We need a remotely driven tracked robot with an arm and a camera mast, for bomb disposal teams that inspect and move suspicious objects. The buyers run the robots themselves and pay for every repair, so a workshop with hand tools has to be able to change a track, a wheel or a joint. Plan on 300 a year. It's a premium product: reliability comes before price, but money nobody notices is still wasted.

It has to fit a 650 mm passage and a 1.25 m load bay (chassis with its handles, arm not counted), and weigh no more than 73 kg without add-ons. It should drive at 3.5 km/h and climb ordinary 35° stairs with 180 mm risers. With the arm straight out it must lift 6.8 kg, gripped 1.25 m ahead of the robot's nose. It must also reach 1.75 m up, and open to 140 mm. The operator needs a view from 850 mm up that doesn't depend on where the arm is. A call-out lasts six hours, mostly watching and waiting. Teams already own BB-2590 packs (28.8 V, 62 x 112 x 127 mm), and gloved hands must change them without tools. Accessories clip to MIL-STD-1913 rails. Expect rain, mud, sand and a hose afterwards.

Radio is the normal link, but it must also work out to 250 m where radio is jammed or forbidden. If power or the link goes, everything stops and holds, on a slope too. We have machining, sheet metal, welding, paint, printing and electronics assembly in house, and suppliers for castings, forgings, mouldings, rubber, gears, extrusions and composites.

# The design

**What the brief asks in forces**

I estimate 82 kg with all add-ons, and 3.9, 3.2 and 3.3 kg for lower link, forearm and hand. These masses are still to be weighed. Two cases size most of the robot:
- Arm level, 6.8 kg in the grip.
- Climbing at 35°: 82 x 9.81 x sin 35° = 461 N of pull.

**1. Fixed long tracks**

Stair edges lie 180 / sin 35° = 314 mm apart. Three wheels a side, 350 mm apart, give 700 mm of straight track, so at least two edges always carry it. A shorter chassis with flippers would climb too, but adds drives and joints to repair, and the load bay doesn't demand it. Acetal shoes carry the track over edges between the wheels.

**2. Track drives at the rear**

Each rear wheel gets 36 N m rated and 72 N m peak. The track moves 840 mm a turn, an effective radius of 134 mm, so both give 2 x 36 / 0.134 = 537 N rated. That leaves 76 N for rolling losses on the stairs; peak pull is double. At 80 rpm the speed is 4.0 km/h.

A 350 W braked gearmotor of 15:1 drives a 3:1 spur stage. The motor then gives only a third of the wheel's torque, and the wheel's load stays on two bearings of its own. The stage runs in grease in its own case.

**3. A hull that opens from above**

A folded 2.5 mm 5052 tub is welded between 8 mm 6061 side plates, which carry the axles. A casting would need tooling and still need machining at every seat. The 6 mm deck lies metal to metal on the hull; its 3.5 mm groove sets the squeeze of a 5 mm gasket. Two dowels take the turret's torque.

Six packs stand in two moulded cradles under a hatch. Thumb screws hold hatch and packs.

**4. Two links that fold side by side**

The links are 620 and 720 mm, and the grip lies 233 mm beyond the wrist: 1,573 mm from the shoulder. A telescopic arm would need sliding seals in sand and a cable that changes length. The forearm lies 69.5 mm beside the lower link, which leaves 7.5 mm between 62 mm collars. The wrist brings the hand back to the centre line.

**5. One joint layout, three reducer sizes**

| Axis | Needed, N m | Rated, N m |
|---|---|---|
| Shoulder | 105 load + 88 arm = 193 | 210 |
| Elbow | 64 + 36 = 100 | 140 |
| Turret, 35° side slope | 193 x sin 35° = 111 | 140 |
| Wrist pitch | about 18 | 64 |

A hollow motor drives a 4:1 planetary stage and a 160:1 strain wave set. With the motor on the flexspline's side the set gives 161:1, so the joint has 644:1. The shoulder motor's 0.5 N m then gives 210 N m at 65% efficiency. A self-locking worm, below 50%, would need 0.65 N m at that ratio. A size 25 set allows 140 N m on average, so the shoulder needs size 32; turret and elbow take 25, wrist and mast foot 20.

Spring-applied brakes hold these joints. A tolerance ring between planetary stage and reducer slips before a blow breaks teeth. The angle sensor sits behind it and stays true.

When the turret slips at 290 N m, it tilts the shoulder's crossed rollers with 2 x 290 / 0.075 m = 7.7 kN. I use a 24.3 kN bearing there.

The lower 50 x 3 mm tube sees about 2.7 x 161 = 435 N m when a blow slips the shoulder's clutch: 102 MPa at the section with four screw holes, before local concentration. Beside the holes, 3 x 69 = 207 MPa stays below 6061-T6's yield of 240. Hubs and barrels are 7075, with thin walls round the bearings.

**6. A hand that holds without power**

One worm between two sectors closes both fingers and locks itself. Rated torque is 32 N m for two fingers, so 200 N at 80 mm; 6.8 kg then needs a friction of 0.17, which rubber pads give. A V in each finger hooks behind pipes. The self-locking roll drive's 15 N m holds 6.8 kg 0.22 m off its axis.

**7. Separate eyes**

A camera on the arm would lose its view whenever the arm works. The mast puts the zoom lens about 980 mm up when upright, and three sealed self-locking actuators aim it. Cameras at hull, forearm and hand see the rest.

**8. Cables, stop and second link**

Outside loops snag, so the trunk runs through hollow shafts and tubes; on the arm, only the hand camera's lead loops outside, and short leads lie open at the camera head's two brackets. Each joint and link has its own plugged lead.

The stop button opens the drive contactor and a permit line to every motor driver, and losing the link drops the same line. The bridges go off and the brakes fall in. Pack diodes block returned current, so a chopper burns it in four resistors on the side plates.

A fibre spool on the robot replaces radio. The fibre is paid out, so it isn't dragged along the ground as a cable from the operator would be.

**Making**
- Tub, tray, guides: laser-cut and bent. Side plates and deck: laser-cut, then routed.
- Link hubs and barrels, palm: milled 7075. The turret's hub and barrel, caps, flanges, rings: turned.
- Rim halves, 3,600 a year: injection moulded glass-filled nylon round aluminium bearing inserts; steel sleeves take the bolts' preload. The mould asks for draft and even walls.
- Tracks: rubber moulded over an aramid cord ply. Gear covers: printed nylon.
- Gears: hobbed and case-hardened. Rails, radio case: extrusions, sawn and machined.
- Bought: motors, reducers, bearings, seals, tyres, cameras, radio, computer, packs, fibre spool.

**Assembly and service**
1. Weld the hull, drill the deck's holes from one jig, paint.
2. Fit track drives, boards and cradles.
3. Fit axles and wheels. Slide the front axle 25 mm back, lay the track on, pull it tight with the draw screw, then fit the guides. A worn track comes off in the reverse order, with the wheels in place.
4. Build up the deck and close the hull.
5. Build the turret on the bench, then the arm outward, then the mast. Shim each crossed roller bearing and plug each lead to the next.
6. Insert packs, zero encoders.

In service, caps and covers open the joints; the turret is first lifted off the deck. Retaining compound there parts with a puller.

**Check against the brief**
- Passage 650 mm: met, 570 mm.
- Chassis 1.25 m: met, 1,129 mm from bar ears to rear handle.
- Mass 73 kg: missed. The brief asks for both radio and fibre, so only the accessory box, about 0.4 kg, comes off as an add-on. About 9 kg must come out of running gear, hull and deck, and a weight list has to show where. A lighter chassis tips sooner, so the 246 and 200 N m below must then be worked out again.
- 3.5 km/h: met by calculation, 4.0.
- Stairs: rated pull leaves 76 N, against which the track's losses must be measured. The first riser is 31 mm higher than the front axle, so the cleats must climb its face; that and balance are to be tested. If the cleats slip, the front wheels must sit higher.
- 6.8 kg, 1.25 m ahead: reach met by calculation, 1.39 m ahead. Torque isn't shown yet: the shoulder has only 9% in hand on estimated masses and efficiency, so the arm must be weighed and the joint's torque measured. Ahead, about 190 N m tips over the front wheels against 246 N m, if the chassis balances at its middle. Sideways on level ground about 145 N m tips against 200 N m; on a side slope the operator must keep the load in. Care alone isn't enough there: from its inertial unit and the joint angles, the computer must block any move of arm or tracks that brings the robot near tipping, whether the grip is empty or holds 6.8 kg, and leave free those that bring the load in. This function isn't in the model yet. Its limits are to be worked out from the final weight and tested on slopes.
- 1.75 m up: met, 1.97 m at the grip.
- Opening 140 mm: met, about 160 mm at the V's ridge.
- View from 850 mm: met, 980 mm.
- Six hours: 1,740 Wh allows 290 W on average; to be tested.
- Packs without tools, in gloves: to be tested. No tool is needed, but there are twelve 16 mm thumb screws to turn, and the stowed arm lies over the hatch. A deck inlet takes outside power to lift it when the packs are flat.
- Rails: drawn to the standard, 21.2 mm wide with slots every 10 mm; paint adds width, so painted ones must be gauged.
- 250 m without radio: 300 m of fibre; pay-out to be tested.
- Stop and hold: to be tested on a slope. At 35° each track's brake must hold 461 x 0.134 / 2 = 31 N m at the wheel, 0.69 N m at the motor; its torque has still to be specified.
- Rain, sand, hose: hull, joints and camera head are sealed; to be tested. The jaw shafts' bushes and the idler wheels' bearings have no separate lip seals in front of them, and left open, sand would wear them first. So the idlers run on bearings with rubber seals on both sides, 6004-2RS, which are no larger, and each jaw shaft has an O-ring inside both its bushes, as no seal fits between palm and finger. Sand still reaches the outer 1.4 mm of these bushes. The worm's bush sits in a blind bore, which the last millimetre of the 6 mm palm cover closes.
- Repair: one nut frees a wheel once its track is off. For the track, 25 mm of axle travel against 24 mm lugs is too close to call met; it must be tried, and the slots lengthened if it binds. Joint internals need a puller and fresh shims; to be tested with hand tools. Link tubes are bonded, so a bent one is replaced with its end housings.
- Cost: not costed.

Still open: the stowed arm passes the fibre spooler by less than 2 mm, and the radio and accessory box by less than 4 mm. Play and bending can use that up, so its stowed pose or these parts must change. The turret's lead twists 175° each way over 125 mm, which needs a life test. Reducer and bearing ratings must be checked against suppliers' sheets before ordering.

The model below still has its full weight. I won't release it until that and the tipping limits are settled.

design.py (build123d, millimetres) builds the pieces and their assembly, and ends with product, the parts list, where each made piece names the folder of its shop programs. Its other words: bodies: what moves as one, the first standing still; joins: how the copies of a body hold; joints: a tree, each at 0 in the pose drawn; couples: gears, screws, belts and cables; cables: drawn only; order: each copy with the way it comes from, and how far; show: about six seconds of the product at work; yearly: how many are made in a year; spec: the ratings, loads, sizes and flows of such a product; drives: what moves each axis; tools: tool points with their payload. Part 1 of 5:

FILE: design.py
"""Tracked EOD robot with a five-axis arm and a camera mast. It faces +x; its right side is -y."""
from collections import defaultdict, namedtuple
from functools import cache
from math import acos, copysign, cos, degrees, pi, radians, sin, tan

from build123d import *


# Running gear. A wheel's z points outward from the hull's side.
TYRE_D, TYRE_W, SIDEWALL_RING_D, WHEEL_PITCH, WHEEL_Z = 254, 70, 216, 350, 60
TRACK_W, BAND, CLEAT_H, CLEAT_ROOT, CLEAT_TIP = 90, 9, 13, 30, 19
CORD_W, CORD_T, CORD_OUT = 80, 1.2, 6.7  # the cord ply, and its middle from the tyre
CLEATS_STRAIGHT, CLEATS_ROUND = 10, 12  # both give a pitch of 70 on the cord
RIB_W, RIB_H, LUG_T, LUG_H = 30, 8, 8, 24
AXLE_H = TYRE_D / 2 + BAND + CLEAT_H
RIM_D, RIM_FLANGE_D, RIM_W, RIM_BOSS, RIM_SEAT = 168, 186, 28, 20, 41.97
INSERT_D, INSERT_Z, INSERT_GROOVE, SLEEVE_D, RIM_NIP = 48, 5, (11, 14), 11, 0.04  # metal bears the bearings and the bolts' preload, not nylon
WHEEL_BOLTS, WHEEL_CIRCLE, KEY_HOLE_CIRCLE = 5, 132, 89
BLOCK_X, BLOCK_W, BLOCK_T, BLOCK_BOSS, BLOCK_HOLES, BLOCK_WASHER_T = (-50, 69), 70, 12, 34, (72, 52), 3
SLACKEN, TAKE_UP = 25, 6  # the front axle slides back to take the track, and forward to tension it
TENSION_X, TENSION_LUG, TENSION_HOLES = 94, (16, 56, 14), [(0, -18), (0, 18)]  # the lug, ahead of the front axle
DRAW_L, DRAW_Z, LUG_SEAT = 70, 6.5, 8  # the draw screw's length; from the side plate: its axis, and the lug's sunk screw heads, which the track passes
MODULE, GEAR_TEETH, PINION_TEETH = 1.5, 54, 18
GEAR_KEYWAYS, PINION_KEYWAY, KEYWAY_R = (25.6, 6), (7.8, 4), 0.5  # DIN 6885
MOTOR_X = MODULE * (GEAR_TEETH + PINION_TEETH) / 2
MOTOR_Z, MOTOR_CIRCLE, HOUSING_D, HOUSING_CIRCLE = -52, 56, 62, 80
BRACKET_X, BRACKET_HOLES, BRACKET_DOWELS = (22, 90), [(x, y) for x in (40, 78) for y in (-52, 52)], [(59, -52), (59, 52)]
GEAR_ROOM, GEAR_COVER_WALL, GEAR_COVER_CIRCLE = 92, 2.5, 108
GUIDE_H, GUIDE_HOLES, GUIDE_POST = 144, (50, 36), (72, 60, 50)
GUIDE_T, GUIDE_STEP, GUIDE_OUT, GUIDE_FOOT = 3, -36, 85, -90
SHOE_Y, SHOE_HOLES, SHOE = -80, 90, (112, 25, 40)

# Hull and deck
HULL_L, HULL_W, HULL_TOP, BELLY, CHINE, BELLY_L = 940, 360, 291, 48, 140, 740
FRONT_WALL, FRONT_CHINE = 432, 105  # set back between the side plates, so that a gloved hand closes round the front bar
TUB_T, TUB_R, TUB_LIP, SIDE_T, SIDE_LAND, SIDE_POCKET = 2.5, 4, 32, 8, 4, 6
TUB_W = HULL_W - 2 * SIDE_T
GASKET_T, SQUEEZE, FOAM_T, FOAM_SQUEEZE = 5, 1.5, 3, 1  # closed-cell EPDM; the deck's is still squeezed by 15% where the weldment lies 0.75 low
LEDGE_W, LEDGE_T, OPENING_X = 12, 4, (TUB_LIP - HULL_L / 2, FRONT_WALL - TUB_LIP)
LEDGE_TABS, LEDGE_TAB = (-400, -225, -75, 60, 210, 390), (16, 2)  # rest in notches of the side plate, which set the ledge's height for welding
DECK_T, DECK_POCKET, CLINCH_HOLE, M6_CLINCH_HOLE, VENT_AT = 6, 4, 5.4, 8.75, (375, 130)
DECK = HULL_TOP + DECK_T
DECK_SIDE_X = [*range(-450, 1, 150), *range(120, 421, 60)]  # closer beside the turret
DECK_END_HOLES = [(x, y) for x in (14 - HULL_L / 2, FRONT_WALL - 14) for y in (-60, 60)]
DECK_DOWELS, DOWEL_SLOT = [(330, s * (HULL_W - SIDE_T) / 2) for s in (-1, 1)], (4.05, 7)  # take the turret's torque; the second stands in a slot across the deck
DECK_HOLES = [(x, s * (HULL_W - SIDE_T) / 2) for x in DECK_SIDE_X for s in (-1, 1)] + DECK_END_HOLES
HANDLE_D, HANDLE_WALL, HANDLE_R, HANDLE_W = 22, 3, 55, 220
HANDLE_H, HANDLE_START, HANDLE_KNEE, HANDLE_LEG, HANDLE_ANGLE = 264, -435, -492, 156, 43
BAR_D, BAR_AT = 25, (492, 286)
CAMERA_H, CAMERA_HOLES = 216, [(-40, 0), (40, 0)]
HATCH_X, HATCH_OPENING, HATCH, HATCH_T, HATCH_GRIP = -10, (224, 240), (252, 276), 2.5, 110

# Inside the hull
TRAY_X, TRAY_W, TRAY_T, TRAY_H, BEARER_X = (-250, 360), 300, 2, 67.5, (-140, 230)
WIRE_DUCT, WIRE_DUCT_Y, WIRE_DUCT_HOLES = (210, 25, 25), 135, (-80, 80)
RESISTOR_X, RESISTOR_H, RESISTOR_HOLES, HANDLE_RIB_T = (175, 290), 194, (-15, 15), 4
THERMOSTAT_AT, THERMOSTAT_HOLES = (RESISTOR_X[0], RESISTOR_H - 22), (-12, 12)
PACK, PACK_PITCH, CRADLE_Y, CRADLE_FLOOR, CRADLE_WALL, CRADLE_POSTS = (62, 112, 127), 67, 61, 2.5, 3.8, 216  # BB-2590
TRACK_BOARD, TRACK_BOARD_AT = (90, 100), [(-185, -70), (-185, 70)]
POWER_BOARD, POWER_BOARD_AT, POWER_PROPS = (132, 204), (184, -28), [(4, 0), (-61, -29.5), (-61, 42.5)]
BOARD_T, BOARD_EDGE, BOARD_LIFT = 1.6, 5, 6
TRACK_SOCKET, TRACK_CAN, TRACK_HALL, TRACK_BRAKE = 36, (38, -30), (-8, -42), (-28, -42)
PACK_SOCKETS = [(-58, 24 * k - 66) for k in range(7)]  # six packs and the outside socket
POWER_SOCKETS = {"contactor": (-2, 93), "resistors": (35, 93), "coil": (50, 93), "left CAN": (54, 82), "right CAN": (54, 73), "left track": (47, 57), "right track": (47, 39),
                 "arm": (47, 21), "arm CAN": (60.5, 21), "mast": (46, 3), "Ethernet": (57, -21), "computer": (55, -36), "radio and switches": (55, -51), "ports": (5.5, -42),
                 "left thermostat": (60.5, 57), "right thermostat": (60.5, 42)}
CONTACTOR_AT, COMPUTER_AT, ETHERNET_AT, UNIT_HOLES = (175, 100), (300, -60), (300, 75), [(-40, 0), (40, 0)]

# On the deck
RADIO_X, RADIO_Y, RADIO, RADIO_WALL, RADIO_FOOT = -375, -140, (60, 100, 244), 3, (180, 40, 12)  # the elbow stows beside its inner wall
RADIO_HOLES, RADIO_LEAD = (-50, 50), 0
RADIO_TOP = DECK + RADIO_FOOT[2] + RADIO[1]
SWITCH_X, SWITCH_BOX, SWITCH_HOLES, STOP_X, KEY_X = -389, (94, 50, 50), (-42, 42), -22, 20
GUARD_X, GUARD_W, GUARD_T, GUARD_POSTS = (-478, -263), 20, 6, (-468, -312)
TOP_ANTENNA, SIDE_ANTENNA = (-446, -157), (-392, 326)
TNC_D, TNC_PITCH, TNC_Z = 11.1, 0.907, (3, 9)  # the side antenna's coupling: TNC, 7/16-28 UNEF
SPOOLER_AT, SPOOLER_Y, SPOOLER_D, SPOOLER_W, SPOOLER_TOP, SPOOLER_CIRCLE, SPOOLER_HOLES = (-190, 360), -135, 104, 66, 54, 97, (-27, 27)
SPOOL_HOLES, FIBRE_TUBE_D, FIBRE_BEND, FIBRE_Y, FIBRE_END, FIBRE_CLIP_X = [(-25, 0), (25, 0)], 16, 40, -42, -480, -425
FIBRE_WALL, FIBRE_H, FIBRE_SLOPE, FIBRE_PLUG = 1, FIBRE_TUBE_D / 2 + 1, 40, (9, 32)  # the plug needs a bore of 11.8 in the bends
PAYLOAD_X, PAYLOAD, PAYLOAD_HOLES, PAYLOAD_POSTS = -207, (110, 52, 70), (100, 42), (-40, 40)
CASE_R, CASE_SPIGOT, CASE_SCREW_EDGE = 6, 10, 18

TURRET_X, TURRET_TOP, SHOULDER_H = 332, 326, 395
LOWER_L, FORE_L, ROLL_X = 620, 720, 84
LOWER_ANGLE, FORE_ANGLE, HAND_ANGLE, JAW_ANGLE, JAW_OPEN = 102.5, 54, 26, 5, 52
BASE_D, BASE_TAIL, BASE_TOP, BASE_CIRCLE, BASE_TAIL_HOLES = 146, -210, 320, 128, [(-195, -45), (-195, 45)]
TURRET_FLANGE_D, TURRET_SEAT, TURRET_CIRCLE, TURRET_BEARING = 108, 5, 99, 6813
TURRET_RING_D, TURRET_RING_T = 114, 4
MAST_AT, MAST_L, NECK_L = (-339, 104, 350), 465, 100
MAST_ANGLE, NECK_ANGLE, HEAD_ANGLE = 115, 125, 9
MAST_HOLES = (94, 40)
Tube = namedtuple("Tube", "d wall neck collar collar_l")
ARM_TUBE, MAST_TUBE = Tube(50, 3, 56, 62, 44), Tube(40, 2.5, 45, 51, 30)
BOND, COLLAR_LIP, BLEND = 0.3, 8, 5
SHOULDER_COLLAR, ELBOW_COLLAR, FORE_COLLAR, WRIST_COLLAR, FOOT_COLLAR, TOP_COLLAR = 38, 50, 74, 48, 40, 24  # from the axis
SADDLE_X, SADDLE_AF, MID_RAIL_X, MID_RAIL_ANGLE = (173, 572), 58, 392, 150
FORE_CAMERA_X, FORE_CAMERA_ANGLE, FORE_LENS_H = 280, 235, 13  # on the hand's side of the tube, where no rail stands in its view
RAIL_L, RAIL_H, RAIL_SEAT, RAIL_HOLES = 105, 9.4, 4.2, (-35, -15, 15, 35)

# Joints inside. z = 0 is the hub's face; the motor lies toward -z, the reducer toward +z, the necks along x.
# High-torque strain wave sets of the cup type, to the catalogue: the circular spline with its pilot and 16 bolts, the cup with its boss and 8 bolts.
Gear = namedtuple("Gear", "number spline thick pilot spline_circle spline_bolt cup length boss bore circle bolt grams")
GEAR_20 = Gear(20, 70, 7.5, 54, 62, 3, 51, 29, 41, 22, 30, 5, 280)  # with the large-bore boss
GEAR_25 = Gear(25, 85, 10, 67, 75, 4, 63, 34, 40, 20, 30, 6, 420)
GEAR_32 = Gear(32, 110, 14, 90, 100, 5, 82, 42, 52, 26, 40, 8, 890)
# bearing, nose, width: the crossed roller's sizes; screw: of its flange; longer, deeper: than the standard motor and barrel
Size = namedtuple("Size", "name gear barrel bore bearing nose width screw longer deeper rated peak")
SMALL = Size("Small", GEAR_20, 76, 70, 66, 50, 8, 2.5, 0, 0, 64, 120)  # wrist and mast foot
LARGE = Size("Large", GEAR_25, 90, 85, 76, 60, 8, 3, 0, 0, 140, 229)
HEAVY = Size("Heavy", GEAR_32, 116, 111, 90, 60, 13, 5, 6, 8, 210, 340)
HUB_D, HUB_L, MOTOR_D, COVER_CIRCLE, HUB_FLOOR, HUB_LEAD, HUB_LEAD_D = 64, 66, 50, 57, 30, -47.5, 11
HUB_MID, BARREL_MID, BARREL_END, BARREL_LEAD = -31, 38.5, 72, 57.5
FLANGE_Z, ROLLERS_TOP, NOSE_END, DISC_TOP, BEARING_STEP, SPLINE_PILOT = (1, 5), 14, 12, 17, 6, 3
SHIM_T, NIP, ROLLERS_PRESS = 0.2, 0.03, 0.01  # a shim is picked to suit each ring's width, so that its clamp, screwed home, nips it
SHOULDER_LIP, SHOULDER_WEB, SHOULDER_ABUTMENT, LIP_SEAL_D = -4, 17, 82, 72
CAP_SKIRT, CAP_SEAL_Z, CAP_SCREW_Z, CAP_ANGLES, DIAGONALS = 11, -8.6, -4, (60, 120, 240, 300), (45, 135, 225, 315)  # from the barrel's end
GROOVE_W, GROOVE_DEPTH = 2.2, 1.15  # for O-rings of 1.5 cord
MOTOR_MID, STACK, BRAKE_Z, ENCODER_Z = -29, 8, (-55, -43), (-57, -55.5)
JOINT_BOARD_D, JOINT_BOARD_W, JOINT_BOARD_Z, JOINT_BOARD_HOLES = 49, 34, -59, [(0, -19.5), (0, 19.5)]
JOINT_SOCKETS = {"bus": (12.5, 10), "motor": (-11.5, -10), "Hall sensors": (-12.5, 8), "brake": (-9, 16.5)}  # all on the board's outer face
BRIDGE_AT, BRIDGE_CHIP, PAD_GAP = (-3, -10), (7, 5, 1), 0.8
CHIP_PAD, CHIP_PAD_AT, COVER_PAD, COVER_PAD_AT = (12, 8), (-1, -11), (18, 8), (2, -11.5)
SINK_SHELF, SINK_EARS = (9, 12), 14.6  # from the board's inner face
LINER_T, TRUNK_PLUG, TRUNK_PLUG_HOLES, TRUNK_RETURN = 0.5, (10, 14, 7), [(-7.7, -3.2), (-7.7, 3.2)], 19.8  # the trunk returns past the board at this radius
WAVE_RATIO, PLANET_RATIO, SHAFT_FLAT, MOTOR_LEAD, BRAKE_LEAD = 161, 4, 5.5, (-18.5, -9), (-18.2, 9)
TUBE_PLATE_Z, WAVE_SEAT, CIRCLIP_Z, COVER_H, COVER_T, DOWEL_FIT = (51, 54), (42, 50), 47.5, 15, 2, 0.02
COLUMN_TOP, COLUMN_FOOT, COLUMN_MID, KEEL, KEEL_END, KEEL_SLOT, DUCT = 46, SHOULDER_H - TURRET_TOP, HUB_MID - HEAVY.longer, 67, 71, 60, 61.5
TAIL_X, TAIL_SCREWS, TAIL_PLUGS, ROLL_SEAL_X = -85, (6, 16), [(0, -10), (0, 10)], (63, 76)  # a seal on each side of the roll actuator's screws
HAND_CAMERA_Y, HAND_CAMERA_HOLES = 39, (0, 36)

# Hand
PALM_L, PALM_W, PALM_T, PALM_FLOOR, PIVOT_X, PIVOT_Y = 92, 100, 34, 46, 69, 32  # floor and cover stand 1 clear of the sectors' tip circle
JAW_MOTOR_D, JAW_MOTOR_X, WORM_D, WORM_RATIO, THRUST_T, JAW_SHAFT_D, JAW_SQUARE = 40, (4, 42), 24, 20, 4, 16, 12
JAW_SEAL_Z = 15.5  # near the bush's outer end, so that most of its length runs clean
WORM_MODULE, SECTOR_TEETH = 2, 6
FIRST_TOOTH = {"Left": 202.5, "Right": 202.5 - 180 / WORM_RATIO}  # the worm has one start, so its two sides are half a pitch apart; both keyways lie at 270
ROLL_CIRCLE, ROLL_ANGLES, PALM_COVER_T = 50, (60, 90, 120, 240, 270, 300), 6  # the cover's last 1 closes the worm's bush
FINGER_L, FINGER_T, FINGER_Z, JAW_HOLES = 100, 4, 18.2, [(51, -1.5), (88, -17)]
JAW_FACE, PAD_T, PAD_W, GRIP_X = [(43, -9), (65, -3.5), (89.5, -28), (FINGER_L, -28)], 4, 32, 80  # a V that hooks behind a pipe, and a flat tip

# Mast top: z = 0 is a servo's output face
SERVO_D, SERVO_L, SERVO_FACE, SERVO_CIRCLE, SERVO_SCREW_Z = 32, 42, -4, 20, -14
KNUCKLE_MID, KNUCKLE_R, PAN_MID, PAN_W, PAN_R, PAN_Z, SHELF = -31, 21, -30, 44, 20, 23, 27
PLUG_ROOM, SERVO_LEAD = (26, 10), -SERVO_L - 4  # behind a servo, for its plug and slack
HEAD, HEAD_WALL, HEAD_AT, HEAD_HOLES, HEAD_LEAD = (90, 90, 138), 2.5, (-38, 74, -22), (-58, -32), 13
HEAD_BULGE, HEAD_BULGE_DROP = (84, 76, 8), 5  # the step on the head's back
ZOOM_AT, THERMAL_AT, LAMP_AT = (12, -10), (-23.5, -18), (-23.5, 18)  # on the head's face
HEAD_BOARD, HEAD_BOARD_AT, HEAD_BOARD_HOLES, HEAD_POST = (24, 76), (-27, 18), [(-5, -33), (-5, 33)], 12
HEAD_SOCKETS = {"bus": (0, -24), "thermal camera": (-5, -15), "lamp": (5, -15), "zoom camera": (0, 24)}

PITCH = {2.5: 0.45, 3: 0.5, 4: 0.7, 5: 0.8, 6: 1, 8: 1.25, 10: 1, 12: 1, 16: 1}  # panel parts from M10 have fine threads
CENTRE, CUT = [(0, 0)], Mode.SUBTRACT
ALONG_Y = Plane(origin=(0, 0, 0), x_dir=(1, 0, 0), z_dir=(0, 1, 0))


# ---------------------------------------------------------------- patterns and features

def polar(radius, angle):
    return radius * cos(radians(angle)), radius * sin(radians(angle))


def circle_of(count, diameter, first=0):
    return [polar(diameter / 2, first + 360 * k / count) for k in range(count)]


def corners(length, width, x=0, y=0):
    return [(x + i * length / 2, y + j * width / 2) for i in (-1, 1) for j in (-1, 1)]


def row(xs, y=0):
    return [(x, y) for x in xs]


def both_sides(*half):
    """An outline from its +y half."""
    return [*half, *[(p[0], -p[1], *p[2:]) for p in reversed(half)]]


def both_ends(*half):
    """An outline from its +x half."""
    return [*half, *[(-p[0], *p[1:]) for p in reversed(half)]]


def radial(angle, z):
    """A plane whose normal points away from the z axis."""
    return Plane(origin=(0, 0, z), x_dir=(0, 0, 1), z_dir=(*polar(1, angle), 0))


def round_neck(angle, x, z=0):
    """A plane whose normal points away from a neck or tube along x."""
    return Plane(origin=(x, 0, z), x_dir=(1, 0, 0), z_dir=(0, *polar(1, angle)))


def outline(points, plane=Plane.XY):
    """A closed sketch; a third number rounds that corner."""
    flat = [p[:2] for p in points]
    turning = sum(a[0] * b[1] - a[1] * b[0] for a, b in zip(flat, flat[1:] + flat[:1]))
    with BuildSketch(plane) as sketch:
        Polygon(*(flat if turning > 0 else flat[::-1]), align=None)
        for u, v, radius in (p for p in points if len(p) == 3):
            fillet(sketch.vertices().sort_by_distance((u, v, 0))[0], radius)
    return sketch.sketch


def prism(points, z0, z1, plane=Plane.XY, mode=Mode.ADD, taper=0):
    extrude(outline(points, plane.offset(z0)), amount=z1 - z0, taper=taper, mode=mode)


def slab(length, width, z0, z1, radius=0, at=CENTRE, plane=Plane.XY, mode=Mode.ADD, taper=0):
    with BuildSketch(plane.offset(z0)) as sketch:
        with Locations(*at):
            if 2 * radius == min(length, width):
                SlotOverall(max(length, width), 2 * radius, rotation=90 * (width > length))
            elif radius:
                RectangleRounded(length, width, radius)
            else:
                Rectangle(length, width)
    extrude(sketch.sketch, amount=z1 - z0, taper=taper, mode=mode)


def boss(diameter, z0, z1, at=CENTRE, plane=Plane.XY, mode=Mode.ADD, taper=0):
    with BuildSketch(plane.offset(z0)) as sketch:
        with Locations(*at):
            Circle(diameter / 2)
    extrude(sketch.sketch, amount=z1 - z0, taper=taper, mode=mode)


def hole(diameter, z0, z1, at=CENTRE, plane=Plane.XY):
    boss(diameter, z0, z1, at, plane, CUT)


def blind_thread(size, z0, z1, at=CENTRE, plane=Plane.XY):
    """A thread from z0 to z1, and its core hole three pitches deeper."""
    hole(size, z0, z1, at, plane)
    hole(size - PITCH[size], z1, z1 + 3 * PITCH[size] * (1 if z1 > z0 else -1), at, plane)


def turned(*profile, mode=Mode.ADD):
    """Revolves (diameter, z) corners about z; a third number chamfers that corner."""
    points = []
    for before, (d, z, *edge), after in zip(profile[-1:] + profile[:-1], profile, profile[1:] + profile[:1]):
        corner = Vector(d / 2, z)
        ends = [corner + (Vector(p[0] / 2, p[1]) - corner).normalized() * edge[0] for p in (before, after)] if edge else [corner]
        points += [(p.X, p.Y) for p in ends]
    revolve(outline(points, Plane.XZ), Axis.Z, mode=mode)


def lead_in(diameter, z, way, size=0.5, at=CENTRE, plane=Plane.XY):
    """Chamfers the mouth, at z, of a bore that opens toward way (1 or -1)."""
    with Locations(*[plane.location * Pos(u, v, z - way * size / 2) * Rot(90 - 90 * way, 0, 0) for u, v in at]):
        Cone(diameter / 2, diameter / 2 + size, size, mode=CUT)


def bent(path, thickness, radius):
    """The section of a bent sheet that lies to the left of path."""
    steps = [(Vector(b) - Vector(a)).normalized() for a, b in zip(path, path[1:])]
    near, far = [], []
    for point, a, b in zip(path, steps[:1] + steps, steps + steps[-1:]):
        other = Vector(point) + Vector(-a.Y - b.Y, a.X + b.X) * (thickness / (1 + a.dot(b)))
        left = a.cross(b).Z
        radii = [(radius + thickness * (left > 0),), (radius + thickness * (left < 0),)] if abs(left) > 1e-6 else [(), ()]
        near.append((*point, *radii[0]))
        far.append((other.X, other.Y, *radii[1]))
    return near + far[::-1]


def gear_outline(teeth, z, backlash=0.08, module=MODULE):
    """Involute teeth of 20 degrees, the first on +x."""
    pitch = module * teeth / 2
    base, root, tip = pitch * cos(radians(20)), pitch - 1.25 * module, pitch + module
    roll = lambda r: tan(acos(base / r)) - acos(base / r)
    half = lambda r: degrees((pi * module / 2 - backlash) / 2 / pitch + roll(pitch) - roll(max(r, base)))
    low = max(base, root)
    with BuildSketch(Plane.XY.offset(z)) as sketch:
        with BuildLine():
            for k in range(teeth):
                a, following = 360 * k / teeth, 360 * (k + 1) / teeth
                for side in (-1, 1):
                    ThreePointArc(*[polar(r, a + side * half(r)) for r in (low, (low + tip) / 2, tip)])
                    if low > root:
                        Line(polar(root, a + side * half(low)), polar(low, a + side * half(low)))
                Line(polar(tip, a - half(tip)), polar(tip, a + half(tip)))
                Line(polar(root, a + half(low)), polar(root, following - half(low)))
        make_face()
    return sketch.sketch


@cache
def ring(inside, outside, z0, z1):
    with BuildPart() as piece:
        boss(outside, z0, z1)
        if inside:
            hole(inside, z0, z1)
    return piece.part


# ---------------------------------------------------------------- hull

TUB_PATH = [(OPENING_X[0], HULL_TOP), (-HULL_L / 2, HULL_TOP), (-HULL_L / 2, CHINE), (-BELLY_L / 2, BELLY),
            (BELLY_L / 2, BELLY), (FRONT_WALL, FRONT_CHINE), (FRONT_WALL, HULL_TOP), (OPENING_X[1], HULL_TOP)]
TRAY_PATH = [(TRAY_W / 2, BELLY + TUB_T), (TRAY_W / 2, TRAY_H), (-TRAY_W / 2, TRAY_H), (-TRAY_W / 2, BELLY + TUB_T)]
GUIDE_PATH = [(GUIDE_FOOT, GUIDE_OUT - GUIDE_T), (GUIDE_STEP - GUIDE_T, GUIDE_OUT - GUIDE_T), (GUIDE_STEP - GUIDE_T, GUIDE_POST[2]), (GUIDE_POST[1] / 2, GUIDE_POST[2])]
MAST_FOOT_AT = (MAST_AT[0], MAST_AT[1] + HUB_MID - BARREL_MID)
MAST_LEAD_AT = (MAST_AT[0], MAST_AT[1] + HUB_MID - BARREL_LEAD)
DECK_RAILS, DECK_PORTS, POWER_INLET = [(HATCH_X, -155), (HATCH_X, 155)], [(150, -120), (150, 120)], (215, 130)
DECK_LEADS = [(RADIO_X + RADIO_LEAD, RADIO_Y), (SPOOLER_AT[0], SPOOLER_Y)]
FIBRE_CLIP_HOLE = (FIBRE_CLIP_X, FIBRE_Y + FIBRE_H + 6)
GEAR_COVER_HOLES = [polar(GEAR_COVER_CIRCLE / 2, angle) for angle in (90, 180, 270)]
HATCH_HOLES = corners(120, 258) + corners(238, 130)
BASE_HOLES = circle_of(6, BASE_CIRCLE, 30) + BASE_TAIL_HOLES
HATCH_NUTS = [(HATCH_X + x, y) for x, y in HATCH_HOLES]
FOOT_NUTS = [(TURRET_X + x, y) for x, y in BASE_HOLES] + corners(*MAST_HOLES, *MAST_FOOT_AT)
CRADLE_HOLES, CRADLE_ENDS = corners(CRADLE_POSTS, 2 * CRADLE_Y, HATCH_X), row((-CRADLE_POSTS / 2, CRADLE_POSTS / 2))


def board_holes(size, at=(0, 0)):
    return corners(size[0] - 2 * BOARD_EDGE, size[1] - 2 * BOARD_EDGE, *at) + [(at[0] + x, at[1] + y) for x, y in POWER_PROPS] * (size == POWER_BOARD)


STANDOFFS = [p for at in TRACK_BOARD_AT for p in board_holes(TRACK_BOARD, at)] + board_holes(POWER_BOARD, POWER_BOARD_AT)
TRAY_NUTS = CRADLE_HOLES + [(x + u, y) for x, y in (CONTACTOR_AT, COMPUTER_AT, ETHERNET_AT) for u, _ in UNIT_HOLES]
TRAY_NUTS += [(HATCH_X + x, s * WIRE_DUCT_Y) for x in WIRE_DUCT_HOLES for s in (-1, 1)]


def make_tub():
    with BuildPart() as tub:
        prism(bent(TUB_PATH, TUB_T, TUB_R), -TUB_W / 2, TUB_W / 2, Plane.XZ)
        hole(12, -HULL_L, HULL_L, [(0, CAMERA_H)], Plane.YZ)
        hole(4.5, -HULL_L, HULL_L, [(y, CAMERA_H) for y, _ in CAMERA_HOLES], Plane.YZ)
        hole(HANDLE_D + 0.3, -HULL_L, 0, row((-HANDLE_W / 2, HANDLE_W / 2), HANDLE_H), Plane.YZ)
        hole(CLINCH_HOLE, HULL_TOP - TUB_T, HULL_TOP, DECK_END_HOLES)
    return tub.part


@cache
def make_right_side_plate():
    """x forward, y up, z outward from the inner face."""
    end, low, (bar_x, bar_h) = HULL_L / 2 + SIDE_LAND, BELLY - SIDE_LAND, BAR_AT
    with BuildPart() as plate:
        prism([(-end, HULL_TOP), (-end, CHINE - 2, 20), (-BELLY_L / 2 - 2, low, 20), (BELLY_L / 2 + 2, low, 20), (end, CHINE - 2, 20), (end, bar_h - 45, 10),
               (bar_x + 20, bar_h - 12, 15), (bar_x + 20, bar_h + 19, 18), (end - 1, bar_h + 19, 12), (end - 1, HULL_TOP)], 0, SIDE_T)
        hole(BAR_D + 0.3, 0, SIDE_T, [BAR_AT])
        hole(HOUSING_D, 0, SIDE_T, [(-WHEEL_PITCH, AXLE_H)])
        for diameter, holes in ((6.6, BRACKET_HOLES), (6 - DOWEL_FIT, BRACKET_DOWELS), (4, GEAR_COVER_HOLES), (6, circle_of(4, HOUSING_CIRCLE, 45))):
            hole(diameter, 0, SIDE_T, [(x - WHEEL_PITCH, y + AXLE_H) for x, y in holes])
        hole(6, 0, SIDE_T, [p for x in (0, WHEEL_PITCH) for p in corners(*BLOCK_HOLES, x, AXLE_H)])
        hole(6, 0, SIDE_T, [(WHEEL_PITCH + TENSION_X, AXLE_H + y) for _, y in TENSION_HOLES])
        hole(6, 0, SIDE_T, [p for s in (-1, 1) for p in corners(*GUIDE_HOLES, s * WHEEL_PITCH / 2, GUIDE_H)])
        hole(4, 0, SIDE_T, row([x + u for x in RESISTOR_X for u in RESISTOR_HOLES], RESISTOR_H))
        hole(3, 0, SIDE_T, row([THERMOSTAT_AT[0] + u for u in THERMOSTAT_HOLES], THERMOSTAT_AT[1]))
        slab(140, 58, 0, SIDE_POCKET, 12, row(range(-375, 226, 150), 244), mode=CUT)  # pockets between ribs
        slab(114, 58, 0, SIDE_POCKET, 12, [(362, 244)], mode=CUT)
        slab(140, 42, 0, SIDE_POCKET, 12, row(range(-150, 301, 150), 88), mode=CUT)
        slab(90, 84, 0, SIDE_POCKET, 12, row((-90, 90), 162), mode=CUT)
        slab(40, 84, 0, SIDE_POCKET, 12, row((-235, 235), 162), mode=CUT)
        slab(42, 66, 0, SIDE_POCKET, 12, [(-435, 173)], mode=CUT)
        slab(LEDGE_TAB[0] + 12, 20, 0, LEDGE_TAB[1] + 0.2, 5.5, row(LEDGE_TABS, HULL_TOP - LEDGE_T + 10), mode=CUT)
        blind_thread(4, HULL_TOP, HULL_TOP - 11, row(DECK_SIDE_X, -SIDE_T / 2), ALONG_Y)
        hole(4 - DOWEL_FIT, HULL_TOP, HULL_TOP - 12, [(DECK_DOWELS[0][0], -SIDE_T / 2)], ALONG_Y)
    return plate.part


def make_left_side_plate():
    with BuildPart() as plate:
        mirror(make_right_side_plate(), Plane.XY)
    return plate.part


def make_seal_ledge():  # carries the deck's gasket along a side plate
    with BuildPart() as ledge:
        slab(OPENING_X[1] - OPENING_X[0], LEDGE_W, -LEDGE_T / 2, LEDGE_T / 2, at=[(sum(OPENING_X) / 2, 0)])
        slab(*LEDGE_TAB, -LEDGE_T / 2, LEDGE_T / 2, at=row(LEDGE_TABS, (LEDGE_W + LEDGE_TAB[1]) / 2))
    return ledge.part


def make_tray():
    with BuildPart() as tray:
        prism(bent(TRAY_PATH, TRAY_T, TRAY_T), *TRAY_X, Plane.YZ)
        hole(4.2, TRAY_H - TRAY_T, TRAY_H, STANDOFFS)
        hole(CLINCH_HOLE, TRAY_H - TRAY_T, TRAY_H, TRAY_NUTS)
        slab(70, 84, TRAY_H - TRAY_T, TRAY_H, 10, corners(90, 2 * CRADLE_Y, HATCH_X), mode=CUT)
        slab(56, 66, TRAY_H - TRAY_T, TRAY_H, 10, TRACK_BOARD_AT, mode=CUT)
    return tray.part


def make_tray_bearer():  # carries the tray's middle under the packs
    with BuildPart() as bearer:
        slab(BEARER_X[1] - BEARER_X[0], 4, BELLY + TUB_T, TRAY_H - TRAY_T, at=[(sum(BEARER_X) / 2, 0)])
    return bearer.part


def make_handle_rib():  # leads a lift on the handle down the rear wall to the chine
    with BuildPart() as rib:
        prism([(0, 0), (31, 0), (31, -10, 5), (8, -105, 4), (0, -105)], -HANDLE_RIB_T / 2, HANDLE_RIB_T / 2)
    return rib.part


def make_rear_handle():
    back, rise = polar(HANDLE_LEG, HANDLE_ANGLE)
    leg = [(HANDLE_START, HANDLE_H), (HANDLE_KNEE, HANDLE_H), (HANDLE_KNEE - back, HANDLE_H + rise)]
    with BuildPart() as handle:
        with BuildLine():
            FilletPolyline(*[(x, -HANDLE_W / 2, z) for x, z in leg], *[(x, HANDLE_W / 2, z) for x, z in leg[::-1]], radius=HANDLE_R)
        with BuildSketch(Plane.YZ.offset(HANDLE_START)):
            with Locations((-HANDLE_W / 2, HANDLE_H)):
                Circle(HANDLE_D / 2)
                Circle(HANDLE_D / 2 - HANDLE_WALL, mode=CUT)
        sweep()
    return handle.part


STAY_D, STAY_END = 8, HANDLE_LEG - HANDLE_D / 2
STAY_START = (HANDLE_KNEE + HULL_L / 2) / cos(radians(HANDLE_ANGLE))


def make_handle_stay():
    with BuildPart() as stay:
        boss(STAY_D, STAY_START - STAY_D, STAY_END)
        split(bisect_by=Plane((0, 0, STAY_START), z_dir=(-sin(radians(HANDLE_ANGLE)), 0, cos(radians(HANDLE_ANGLE)))))
    return stay.part


def make_front_bar():
    return ring(BAR_D - 6, BAR_D, -HULL_W / 2, HULL_W / 2)


def seal_band(width, height, mode=Mode.ADD):
    """A frame along the middle of the ledges and the tub's lips."""
    length, across = OPENING_X[1] - OPENING_X[0] + LEDGE_W, TUB_W - LEDGE_W
    with BuildSketch() as band:
        with Locations((sum(OPENING_X) / 2, 0)):
            RectangleRounded(length + width, across + width, 10 + width / 2)
            RectangleRounded(length - width, across - width, 10 - width / 2, mode=CUT)
    extrude(band.sketch, amount=height, mode=mode)


def make_deck():
    """Lies metal to metal on the hull; the groove sets the gasket's squeeze."""
    with BuildPart() as deck:
        slab(HULL_L / 2 + FRONT_WALL + 4, HULL_W + 4, 0, DECK_T, 4, [((FRONT_WALL - HULL_L / 2) / 2, 0)])
        slab(*HATCH_OPENING, 0, DECK_T, 10, [(HATCH_X, 0)], mode=CUT)
        for length, width, at in ((270, 112, (-280, -52)), (270, 76, (-280, 114)), (130, 56, (-210, 40))):  # pockets underneath
            slab(length, width, 0, DECK_POCKET, 12, [at], mode=CUT)
        seal_band(LEDGE_W, GASKET_T - SQUEEZE, CUT)
        hole(TURRET_FLANGE_D + 2, 0, DECK_T, [(TURRET_X, 0)])
        hole(4.5, 0, DECK_T, DECK_HOLES)
        hole(4 + DOWEL_FIT, 0, DECK_T, DECK_DOWELS[:1])
        slab(*DOWEL_SLOT, 0, DECK_T, DOWEL_SLOT[0] / 2, DECK_DOWELS[1:], mode=CUT)
        hole(M6_CLINCH_HOLE, 0, DECK_T, FOOT_NUTS)
        hole(CLINCH_HOLE, 0, DECK_T, HATCH_NUTS)
        hole(3, 0, DECK_T, [(x + u, y) for x, y in DECK_RAILS for u in RAIL_HOLES])
        hole(4, 0, DECK_T, [FIBRE_CLIP_HOLE])
        hole(12, 0, DECK_T, [*DECK_PORTS, POWER_INLET, VENT_AT])
        hole(5.5, 0, DECK_T, row([RADIO_X + x for x in RADIO_HOLES], RADIO_Y) + row([SPOOLER_AT[0] + x for x in SPOOLER_HOLES], SPOOLER_Y))
        hole(14, 0, DECK_T, DECK_LEADS)
        hole(20, 0, DECK_T, [MAST_LEAD_AT])
    return deck.part


def make_deck_gasket():
    with BuildPart() as gasket:
        seal_band(LEDGE_W - 2, GASKET_T)
    return gasket.part


def make_hatch():
    with BuildPart() as hatch:
        slab(*HATCH, 0, HATCH_T, 16)
        hole(4.5, 0, HATCH_T, HATCH_HOLES + row((-HATCH_GRIP / 2, HATCH_GRIP / 2)))
    return hatch.part


def make_hatch_gasket():
    with BuildPart() as gasket:
        slab(*HATCH, 0, FOAM_T, 16)
        slab(*HATCH_OPENING, 0, FOAM_T, 10, mode=CUT)
        hole(4.5, 0, FOAM_T, HATCH_HOLES)
    return gasket.part


def make_cradle():  # holds three BB-2590 packs, which its flared rim and roofed dividers lead in
    length, width, height = 2 * PACK_PITCH + PACK[0] + 0.6, PACK[1] + 0.6, 30
    with BuildPart() as cradle:
        slab(length + 2 * CRADLE_WALL, width + 2 * CRADLE_WALL, 0, height, 6.3, taper=0.6)
        slab(CRADLE_POSTS + 14, 24, 0, CRADLE_FLOOR, 6)
        slab(length, width, CRADLE_FLOOR, height + 1, 2.5, mode=CUT, taper=-0.6)
        slab(length, width, height - 8, height + 1, 2.5, mode=CUT, taper=-19)
        for x in (-PACK_PITCH / 2, PACK_PITCH / 2):
            prism([(x + u, z) for u, z in both_ends((1.9, CRADLE_FLOOR), (1.7, 15), (0.4, 19))], -width / 2 - 1, width / 2 + 1, Plane.XZ)
        hole(4.5, 0, CRADLE_FLOOR, CRADLE_ENDS)
    return cradle.part


def make_pack_bar():
    with BuildPart() as bar:
        slab(CRADLE_POSTS + 16, 24, 0, 3, 6)
        hole(4.5, 0, 3, CRADLE_ENDS)
    return bar.part


def bare_board(size):
    with BuildPart() as board:
        slab(*size, 0, BOARD_T)
        hole(3.2, 0, BOARD_T, board_holes(size))
    return board.part


def make_track_board():
    return bare_board(TRACK_BOARD)


def make_power_board():
    return bare_board(POWER_BOARD)


# ---------------------------------------------------------------- running gear

def track_stations(shift=0.0):
    """Planes on the track's inner face, one a pitch, with y pointing outward."""
    radius, step = TYRE_D / 2, 2 * WHEEL_PITCH / CLEATS_STRAIGHT
    half = [Pos(WHEEL_PITCH - (k + shift) * step, radius) for k in range(CLEATS_STRAIGHT)]
    half += [Pos(-WHEEL_PITCH, 0) * Rot(0, 0, (k + shift) * 360 / CLEATS_ROUND) * Pos(0, radius) for k in range(CLEATS_ROUND // 2)]
    return [Rot(0, 0, turn) * at for turn in (0, 180) for at in half]


def make_track_cord():
    with BuildPart() as cord:
        with BuildSketch():
            SlotCenterToCenter(2 * WHEEL_PITCH, TYRE_D + 2 * CORD_OUT + CORD_T)
            SlotCenterToCenter(2 * WHEEL_PITCH, TYRE_D + 2 * CORD_OUT - CORD_T, mode=CUT)
        extrude(amount=CORD_W / 2, both=True)
    return cord.part


def make_track():
    with BuildPart() as track:
        with BuildSketch():
            SlotCenterToCenter(2 * WHEEL_PITCH, TYRE_D + 2 * BAND)
            with Locations(*track_stations()):
                Polygon(*both_ends((CLEAT_ROOT / 2 + 1, BAND - 2), (CLEAT_TIP / 2, BAND + CLEAT_H)), align=None)
            SlotCenterToCenter(2 * WHEEL_PITCH, TYRE_D, mode=CUT)
        extrude(amount=TRACK_W / 2, both=True)
        with BuildSketch():  # drive ribs
            with Locations(*track_stations(0.5)):
                Polygon(*both_ends((4.5, -RIB_H), (7, 1)), align=None)
        extrude(amount=RIB_W / 2, both=True)
        for first, z in ((0, TRACK_W / 2 - LUG_T), (1, -TRACK_W / 2)):  # guide lugs, left and right in turn
            with BuildSketch(Plane.XY.offset(z)):
                with Locations(*track_stations()[first::2]):
                    Polygon(*both_ends((9, -LUG_H), (14, 1)), align=None)
            extrude(amount=LUG_T)
        add(make_track_cord(), mode=CUT)
        pins = [tuple((at * Pos(0, CORD_OUT)).position)[:2] for at in track_stations()]
        for side in (-1, 1):  # left by the pins that hold the cord in the mould
            hole(2.5, side * CORD_W / 2, side * TRACK_W / 2, pins)
    return track.part


def make_rim_insert():  # the bearing's seat, moulded in: its knurl keeps it from turning, its groove from coming out
    low, high = INSERT_GROOVE
    with BuildPart() as insert:
        turned((36.2, INSERT_Z), (INSERT_D, INSERT_Z), (INSERT_D, low), (INSERT_D - 2, low), (INSERT_D - 2, high), (INSERT_D, high), (INSERT_D, RIM_BOSS),
               (RIM_SEAT, RIM_BOSS, 0.5), (RIM_SEAT, 8), (36.2, 8))
    return insert.part


def make_rim_half():
    bolts, insert = circle_of(WHEEL_BOLTS, WHEEL_CIRCLE), make_rim_insert()
    with BuildPart() as rim:
        turned((INSERT_D - 2.6, 0), (RIM_D - 1, 0, 1), (RIM_D, RIM_W), (RIM_FLANGE_D, RIM_W), (RIM_FLANGE_D - 0.1, RIM_W + 3.5, 1), (RIM_D - 7, RIM_W + 3.5, 2),
               (RIM_D - 8, 3.5, 1), (INSERT_D + 7, 3.5, 1), (INSERT_D + 6, RIM_BOSS), (INSERT_D - 2.8, RIM_BOSS), (INSERT_D - 2.8, INSERT_Z))
        boss(SLEEVE_D + 7.5, 3, RIM_BOSS, bolts, taper=1)
        for k in range(WHEEL_BOLTS):  # a pair of spokes between the bolts, and a rib through each boss
            spoke, rib = (Plane.XY.rotated((0, 0, (k + f) * 360 / WHEEL_BOLTS)) for f in (0.5, 0))
            slab(57, 2.4, 3, RIM_BOSS - 2, at=[(53, -4.5), (53, 4.5)], plane=spoke, taper=0.75)
            slab(57, 2.2, 3, 11, at=[(53, 0)], plane=rib, taper=0.75)
        add(insert, mode=CUT)
        boss(SLEEVE_D, 0, RIM_BOSS, bolts, mode=CUT, taper=-0.6)
        boss(14, 0, 4, circle_of(2 * WHEEL_BOLTS, KEY_HOLE_CIRCLE, 90 / WHEEL_BOLTS), mode=CUT, taper=-1)  # a key reaches the axle block's screws through these
    return rim.part


def wheel_end():
    """The end of an axle or drive shaft: a 20 mm journal and the M16 thread with its relief."""
    z = WHEEL_Z + RIM_BOSS - 0.5
    return (20, z, 0.5), (16, z), (16, z + 3), (13, z + 3), (13, z + 6), (16, z + 6), (16, 104, 1.5), (0, 104)


def make_axle():
    with BuildPart() as axle:
        turned((0, 0.5), (20.05, 0.5, 0.8), (20.05, BLOCK_BOSS), (26, BLOCK_BOSS, 0.3), (26, WHEEL_Z - RIM_BOSS, 0.3), (20, WHEEL_Z - RIM_BOSS), *wheel_end())
    return axle.part


def make_bearing_spacer():
    with BuildPart() as spacer:
        turned((20.5, -8), (26, -8), (26, 8, 0.3), (20.5, 8, 0.3))
    return spacer.part


def axle_boss():
    boss(36, BLOCK_T, BLOCK_BOSS)
    hole(20, 0, BLOCK_BOSS)
    lead_in(20, BLOCK_BOSS, 1)


def make_axle_block():  # the front axle's; it slides on its slots, and the draw screw goes into its nose
    with BuildPart() as block:
        slab(BLOCK_X[1] - BLOCK_X[0], BLOCK_W, 0, BLOCK_T, 6, [(sum(BLOCK_X) / 2, 0)])
        slab(SLACKEN + TAKE_UP + 6.6, 6.6, 0, BLOCK_T, 3.3, corners(*BLOCK_HOLES, (SLACKEN - TAKE_UP) / 2), mode=CUT)
        slab(32, 28, 0, BLOCK_T, 9, [(39, 0)], mode=CUT)
        hole(6, 39, BLOCK_X[1], [(0, DRAW_Z)], Plane.YZ)
        axle_boss()
    return block.part


def make_middle_block():  # the middle axle's; round holes fix it
    with BuildPart() as block:
        slab(BLOCK_HOLES[0] + 18, BLOCK_W, 0, BLOCK_T, 9)
        hole(6.4, 0, BLOCK_T, corners(*BLOCK_HOLES))
        axle_boss()
    return block.part


def make_tension_lug():
    length, width, height = TENSION_LUG
    with BuildPart() as lug:
        slab(length, width, 0, height)
        hole(6.6, 0, height, TENSION_HOLES)
        hole(11, LUG_SEAT, height, TENSION_HOLES)
        hole(6.6, -length / 2, length / 2, [(0, DRAW_Z)], Plane.YZ)
    return lug.part


POST_SECTION = both_ends((30, -25), (32, -23), (32, 23), (30, 25))
POST_HOLLOW = both_ends((18, -22.5), (18, -11), (29.5, -11), (29.5, 11), (18, 11), (18, 22.5))


def make_guide_post():  # a solid corner for each bolt
    with BuildPart() as post:
        prism(POST_SECTION, 0, GUIDE_POST[2])
        prism(POST_HOLLOW, 0, GUIDE_POST[2], mode=CUT)
        hole(6.6, 0, GUIDE_POST[2], corners(*GUIDE_HOLES))
    return post.part


def make_guide_plate():
    with BuildPart() as plate:
        prism(bent(GUIDE_PATH, GUIDE_T, TUB_R), -90, 90, Plane.YZ)
        prism(both_ends((84, GUIDE_FOOT, 4), (45, GUIDE_STEP - 18), (45, GUIDE_STEP + 16), (GUIDE_POST[0] / 2, 0), (GUIDE_POST[0] / 2, GUIDE_POST[1] / 2, 6)), 0, 100, mode=Mode.INTERSECT)
        hole(6.6, 0, 60, corners(*GUIDE_HOLES))
        hole(5.5, 60, 100, row((-SHOE_HOLES / 2, SHOE_HOLES / 2), SHOE_Y))
    return plate.part


def make_guide_shoe():
    """Carries the track over stair edges. y = 0 is its middle, z = 0 the face on the guide plate."""
    length, height, width = SHOE
    with BuildPart() as shoe:
        prism(both_ends(((length - height) / 2, -height / 2), ((length + height) / 2, height / 2)), -width, 0)
        blind_thread(5, 0, -15, row((-SHOE_HOLES / 2, SHOE_HOLES / 2), 5))
    return shoe.part


def make_drive_housing():
    with BuildPart() as housing:
        turned((51.98, -22, 0.5), (HOUSING_D - 0.05, -22, 1), (HOUSING_D - 0.05, 0), (94, 0, 0.5), (94, 8, 0.5), (64, 8), (64, 24, 1), (51.98, 24, 0.5), (51.98, 2), (46, 2), (46, -7), (51.98, -7))
        hole(6.6, 0, 8, circle_of(4, HOUSING_CIRCLE, 45))
    return housing.part


SHAFT_KEYS = {"Drive key": (-31.5, 18), "Hub key": (51.5, 28)}  # middle and length; two of each, DIN 6885 A 6 x 6


def make_drive_shaft():
    with BuildPart() as shaft:
        turned((0, -41.5), (19.98, -41.5, 0.5), (19.98, -21.5), (25.01, -21.5, 0.5), (25.01, 17), (35, 17, 1), (35, 35, 0.5), (20, 35), *wheel_end())
        for z, length in SHAFT_KEYS.values():
            for angle in (0, 180):
                slab(length, 6, 6.5, 11, 3, plane=radial(angle, z), mode=CUT)
        blind_thread(6, -41.5, -26)
    return shaft.part


def make_drive_spacer():  # between the inner rings, so that the gear's screw doesn't load the balls
    with BuildPart() as spacer:
        turned((25.2, -7), (32, -7), (32, 2, 0.3), (25.2, 2, 0.3))
    return spacer.part


def make_drive_hub():
    with BuildPart() as hub:
        turned((20.02, 35, 0.3), (148, 35, 0.5), (148, 40, 0.5), (41.8, 40), (41.8, 51.5, 0.5), (35, 51.5), (35, 68, 0.5), (20.02, 68, 0.5))
        slab(*GEAR_KEYWAYS, 35, 68, mode=CUT)
        hole(8.5, 35, 40, circle_of(WHEEL_BOLTS, WHEEL_CIRCLE, 180))
        hole(25, 35, 40, circle_of(2 * WHEEL_BOLTS, 110, 18))
    return hub.part


def make_hub_ring():
    with BuildPart() as hub_ring:
        turned((20.1, 0), (42, 0, 0.5), (42, 12, 0.5), (20.1, 12, 0.5))
    return hub_ring.part


def make_drive_gear():
    with BuildPart() as gear:
        extrude(gear_outline(GEAR_TEETH, 0), amount=16)
        turned((0, 16), (34, 16), (32, 17), (32, 20), (0, 20))
        hole(20, 0, 20)
        hole(16, 0, 16, circle_of(6, 54, 30))
        lead_in(20, 20, 1)
        slab(*GEAR_KEYWAYS, 0, 20, KEYWAY_R, mode=CUT)
    return gear.part


def make_pinion():
    with BuildPart() as pinion:
        extrude(gear_outline(PINION_TEETH, 0), amount=18)
        hole(12, 0, 18)
        slab(*PINION_KEYWAY, 0, 18, KEYWAY_R, [(PINION_KEYWAY[0] / 2, 0)], mode=CUT)
    return pinion.part


def make_motor_bracket():  # the pinion's half of the greased gear case
    length, middle = BRACKET_X[1] - BRACKET_X[0], sum(BRACKET_X) / 2
    with BuildPart() as bracket:
        slab(length, 116, MOTOR_Z, -SIDE_T, 5, [(middle, 0)])
        slab(length + 16, GEAR_ROOM, MOTOR_Z + 6, 0, 10, [(middle - 12, 0)], mode=CUT)
        hole(40, MOTOR_Z, 0, [(MOTOR_X, 0)])
        lead_in(40, MOTOR_Z, -1, at=[(MOTOR_X, 0)])
        hole(5.5, MOTOR_Z, 0, [(MOTOR_X + x, y) for x, y in circle_of(4, MOTOR_CIRCLE, 45)])
        blind_thread(6, -SIDE_T, -SIDE_T - 14, BRACKET_HOLES)
        hole(6 + DOWEL_FIT, MOTOR_Z, 0, BRACKET_DOWELS)
    return bracket.part


def make_gear_cover():  # the gear's half of the case
    def pot(diameter, floor, mode):
        boss(diameter, floor, -SIDE_T, mode=mode)
        slab(diameter, diameter, floor, -SIDE_T, at=[(diameter / 2, 0)], mode=mode)

    with BuildPart() as cover:
        pot(GEAR_ROOM + 2 * GEAR_COVER_WALL, MOTOR_Z, Mode.ADD)
        boss(14, -SIDE_T - 5, -SIDE_T, GEAR_COVER_HOLES)
        pot(GEAR_ROOM, MOTOR_Z + GEAR_COVER_WALL, CUT)
        split(bisect_by=Plane.YZ.offset(BRACKET_X[0]), keep=Keep.BOTTOM)
        hole(4.5, -SIDE_T - 5, -SIDE_T, GEAR_COVER_HOLES)
    return cover.part

# ---------------------------------------------------------------- radio, stop button, spooler and payload box

def case_rows(size):
    """The heights of the screws along a case's end."""
    count, top = 4 if size == RADIO else 2, size[1] / 2 - CASE_SCREW_EDGE
    return [top * (2 * k / (count - 1) - 1) for k in range(count)]


def case_screws(size):
    """Planes on the side walls of a case, where its two ends are screwed in."""
    width, height, length = size
    return [Plane(origin=(s * width / 2, y, z), x_dir=(0, 0, 1), z_dir=(s, 0, 0)) for z in (5 - length / 2, length / 2 - 5) for s in (-1, 1) for y in case_rows(size)]


def case(size, wall):
    """A length of box section along z."""
    width, height, length = size
    slab(width, height, -length / 2, length / 2, CASE_R)
    slab(width - 2 * wall, height - 2 * wall, -length / 2, length / 2, CASE_R - wall, mode=CUT)
    for plane in case_screws(size):
        hole(3.4, 0, -wall, plane=plane)


def case_end(size, wall, thickness):
    """A cover above z = 0, with a spigot that goes into the case."""
    width, height = size[0] - 2 * wall - 0.4, size[1] - 2 * wall - 0.4
    slab(*size[:2], 0, thickness, CASE_R)
    slab(width, height, -CASE_SPIGOT, 0, CASE_R - 1)
    slab(width - 18, height - 6, -CASE_SPIGOT, 0, 7, mode=CUT)
    for plane in (Plane.YZ, Plane.YZ.rotated((0, 0, 180))):
        blind_thread(3, width / 2, width / 2 - 6.1, row(case_rows(size), -5), plane)


def make_radio_case():
    """z runs forward, y up, x to the robot's left."""
    top, on_top = RADIO[1] / 2, lambda xs: [(0, RADIO_X - x) for x in xs]
    with BuildPart() as radio:
        case(RADIO, RADIO_WALL)
        hole(5.5, -top, 0, [(0, x) for x in RADIO_HOLES], ALONG_Y)
        hole(14, -top, top, [(0, -RADIO_LEAD)], ALONG_Y)
        hole(3, 0, top, on_top([*GUARD_POSTS, *[SWITCH_X + x for x in SWITCH_HOLES]]), ALONG_Y)
        hole(10, 0, top, [(TOP_ANTENNA[1] - RADIO_Y, RADIO_X - TOP_ANTENNA[0])], ALONG_Y)
        hole(10, -RADIO[0], 0, [(SIDE_ANTENNA[1] - RADIO_TOP + top, SIDE_ANTENNA[0] - RADIO_X)], Plane.YZ)
    return radio.part


def make_radio_end():
    with BuildPart() as end:
        case_end(RADIO, RADIO_WALL, 4)
    return end.part


def make_radio_foot():
    with BuildPart() as foot:
        slab(*RADIO_FOOT[:2], 0, RADIO_FOOT[2])
        hole(5.5, 0, RADIO_FOOT[2], row(RADIO_HOLES))
        hole(14, 0, RADIO_FOOT[2], [(RADIO_LEAD, 0)])
    return foot.part


def make_switch_housing():
    length, width, height = SWITCH_BOX
    with BuildPart() as housing:
        slab(length, width, 0, height, 6)
        slab(length - 20, width - 8, 0, height - 3, 6.5, mode=CUT)
        hole(4.5, 0, height, row(SWITCH_HOLES))
        hole(16, 0, width, [(STOP_X, height / 2)], Plane.XZ)
        hole(16, -width, 0, [(KEY_X, height / 2)], Plane.XZ)  # the main switch faces inboard, clear of the antennas
    return housing.part


def make_guard_bar():
    with BuildPart() as bar:
        slab(GUARD_X[1] - GUARD_X[0], GUARD_W, 0, GUARD_T, 5, [(sum(GUARD_X) / 2 - SWITCH_X, 0)])
        hole(3.4, 0, GUARD_T, row([*SWITCH_HOLES, *[x - SWITCH_X for x in GUARD_POSTS]]))
    return bar.part


def make_guard_post():
    return ring(6, GUARD_W, 0, SWITCH_BOX[2])


def make_spooler_housing():
    """x forward, y up, z outward from its middle."""
    half, foot = SPOOLER_W / 2, DECK - SPOOLER_AT[1]
    with BuildPart() as housing:
        with BuildSketch(Plane.XY.offset(-half)) as drum:
            Circle(SPOOLER_D / 2)
            with Locations((0, (SPOOLER_TOP + foot) / 2)):
                RectangleRounded(68, SPOOLER_TOP - foot, 3)
            fillet([v for v in drum.vertices() if abs(abs(v.X) - 34) < 0.01 and abs(v.Y) < 45], 9)
        extrude(amount=SPOOLER_W)
        hole(90, 4 - half, half)
        lead_in(90, half, 1)
        hole(FIBRE_TUBE_D + 0.2, -half, 0)  # the fibre's way out
        hole(5.5, -half, 0, SPOOL_HOLES)
        blind_thread(3, half, half - 7, circle_of(4, SPOOLER_CIRCLE, 45))
        blind_thread(5, foot, foot + 12, row(SPOOLER_HOLES), ALONG_Y)
        blind_thread(5, SPOOLER_TOP, SPOOLER_TOP - 10.5, row(SPOOLER_HOLES), ALONG_Y)
        hole(9, foot, SPOOLER_TOP, plane=ALONG_Y)
    return housing.part


def make_spooler_cover():
    with BuildPart() as cover:
        turned((0, -2), (89.9, -2, 0.5), (89.9, 0), (SPOOLER_D, 0), (SPOOLER_D, 2, 0.5), (0, 2))
        hole(3.4, 0, 2, circle_of(4, SPOOLER_CIRCLE, 45))
    return cover.part


FIBRE_PATH = [(SPOOLER_AT[0], SPOOLER_Y + SPOOLER_W / 2 - 4, SPOOLER_AT[1]), (SPOOLER_AT[0], FIBRE_Y, SPOOLER_AT[1]),
              (SPOOLER_AT[0] - (SPOOLER_AT[1] - DECK - FIBRE_H) / tan(radians(FIBRE_SLOPE)), FIBRE_Y, DECK + FIBRE_H), (FIBRE_END, FIBRE_Y, DECK + FIBRE_H)]


def make_fibre_tube():  # leads the fibre past the radio and out over the stern, between the tracks
    with BuildPart() as tube:
        with BuildLine():
            FilletPolyline(*FIBRE_PATH, radius=FIBRE_BEND)
        with BuildSketch(Plane(FIBRE_PATH[0], z_dir=(0, 1, 0))):
            Circle(FIBRE_TUBE_D / 2)
            Circle(FIBRE_TUBE_D / 2 - FIBRE_WALL, mode=CUT)
        sweep()
    return tube.part


def make_payload_box():
    length, width, height = PAYLOAD
    with BuildPart() as box:
        slab(length, width, 0, height, 5)
        slab(length - 6, width - 6, 3, height, 17, mode=CUT)
        blind_thread(3, height, height - 7, corners(*PAYLOAD_HOLES))
        hole(5.5, 0, 3, row([SPOOLER_AT[0] - PAYLOAD_X + x for x in SPOOLER_HOLES]))
        hole(4.5, 0, 3, [(SPOOLER_AT[0] - PAYLOAD_X, 0)])
    return box.part


def make_payload_lid():
    with BuildPart() as lid:
        slab(*PAYLOAD[:2], 0, 3, 5)
        hole(3.4, 0, 3, corners(*PAYLOAD_HOLES) + row((-20, 20)))
        hole(6, 0, 3, row(PAYLOAD_POSTS))
    return lid.part


RAIL_SECTION = both_ends((7.8, 0), (7.8, 3.6), (10.6, 6.4), (10.6, 6.9), (8.1, RAIL_H))  # MIL-STD-1913


def make_rail():
    with BuildPart() as rail:
        prism(RAIL_SECTION, -RAIL_L / 2, RAIL_L / 2, Plane.YZ)
        slab(5.3, 30, RAIL_H - 3, RAIL_H, at=row(range(-45, 46, 10)), mode=CUT)
        hole(3.4, 0, RAIL_H, row(RAIL_HOLES))
        hole(6.5, RAIL_SEAT, RAIL_H, row(RAIL_HOLES))
    return rail.part


# ---------------------------------------------------------------- joint housings

def neck_end(tube, collar):
    return collar + tube.collar_l - COLLAR_LIP


def collar_screws(tube, collar, z=0):
    return [round_neck(angle, collar + tube.collar_l / 2, z) for angle in DIAGONALS]


@cache
def tee(diameter, z0, z1, mid, neck, *ends):
    """A drum about z with necks along x, blended into it."""
    with BuildPart() as body:
        with Locations((0, 0, mid)):
            Cylinder(diameter / 2, 2 * HUB_L, rotation=(0, 0, 90))
        for end in ends:
            boss(neck, 0, end, [(0, mid)], Plane.YZ)
        fillet([e for e in body.edges() if e.geom_type not in (GeomType.LINE, GeomType.CIRCLE)], BLEND)
        slab(400, 400, z0, z1, mode=Mode.INTERSECT)
    return body.part


def socket(tube, collar, floor, mid):
    """The bore in which a tube is bonded, and the holes of its four screws."""
    end = neck_end(tube, collar)
    hole(tube.d + BOND, floor, end, [(0, mid)], Plane.YZ)
    lead_in(tube.d + BOND, end, 1, at=[(0, mid)], plane=Plane.YZ)
    for plane in collar_screws(tube, collar, mid):
        hole(5.5, 0, tube.neck, plane=plane)


def cup_bolts(size):
    return circle_of(8, size.gear.circle)


def cup_dowels(size):
    return circle_of(4, size.gear.circle, 22.5)


def spline_bolts(size):
    return circle_of(16, size.gear.spline_circle, 180 / 16)


def flange_screws(size):
    return circle_of(12, size.bearing + 2 * size.screw, 15)


def rollers_z(size):
    return ROLLERS_TOP - size.width, ROLLERS_TOP


def rollers_seat(size):
    return size.bearing - ROLLERS_PRESS


def spline_z(size):
    top = TUBE_PLATE_Z[0] + size.deeper
    return top - size.gear.thick, top
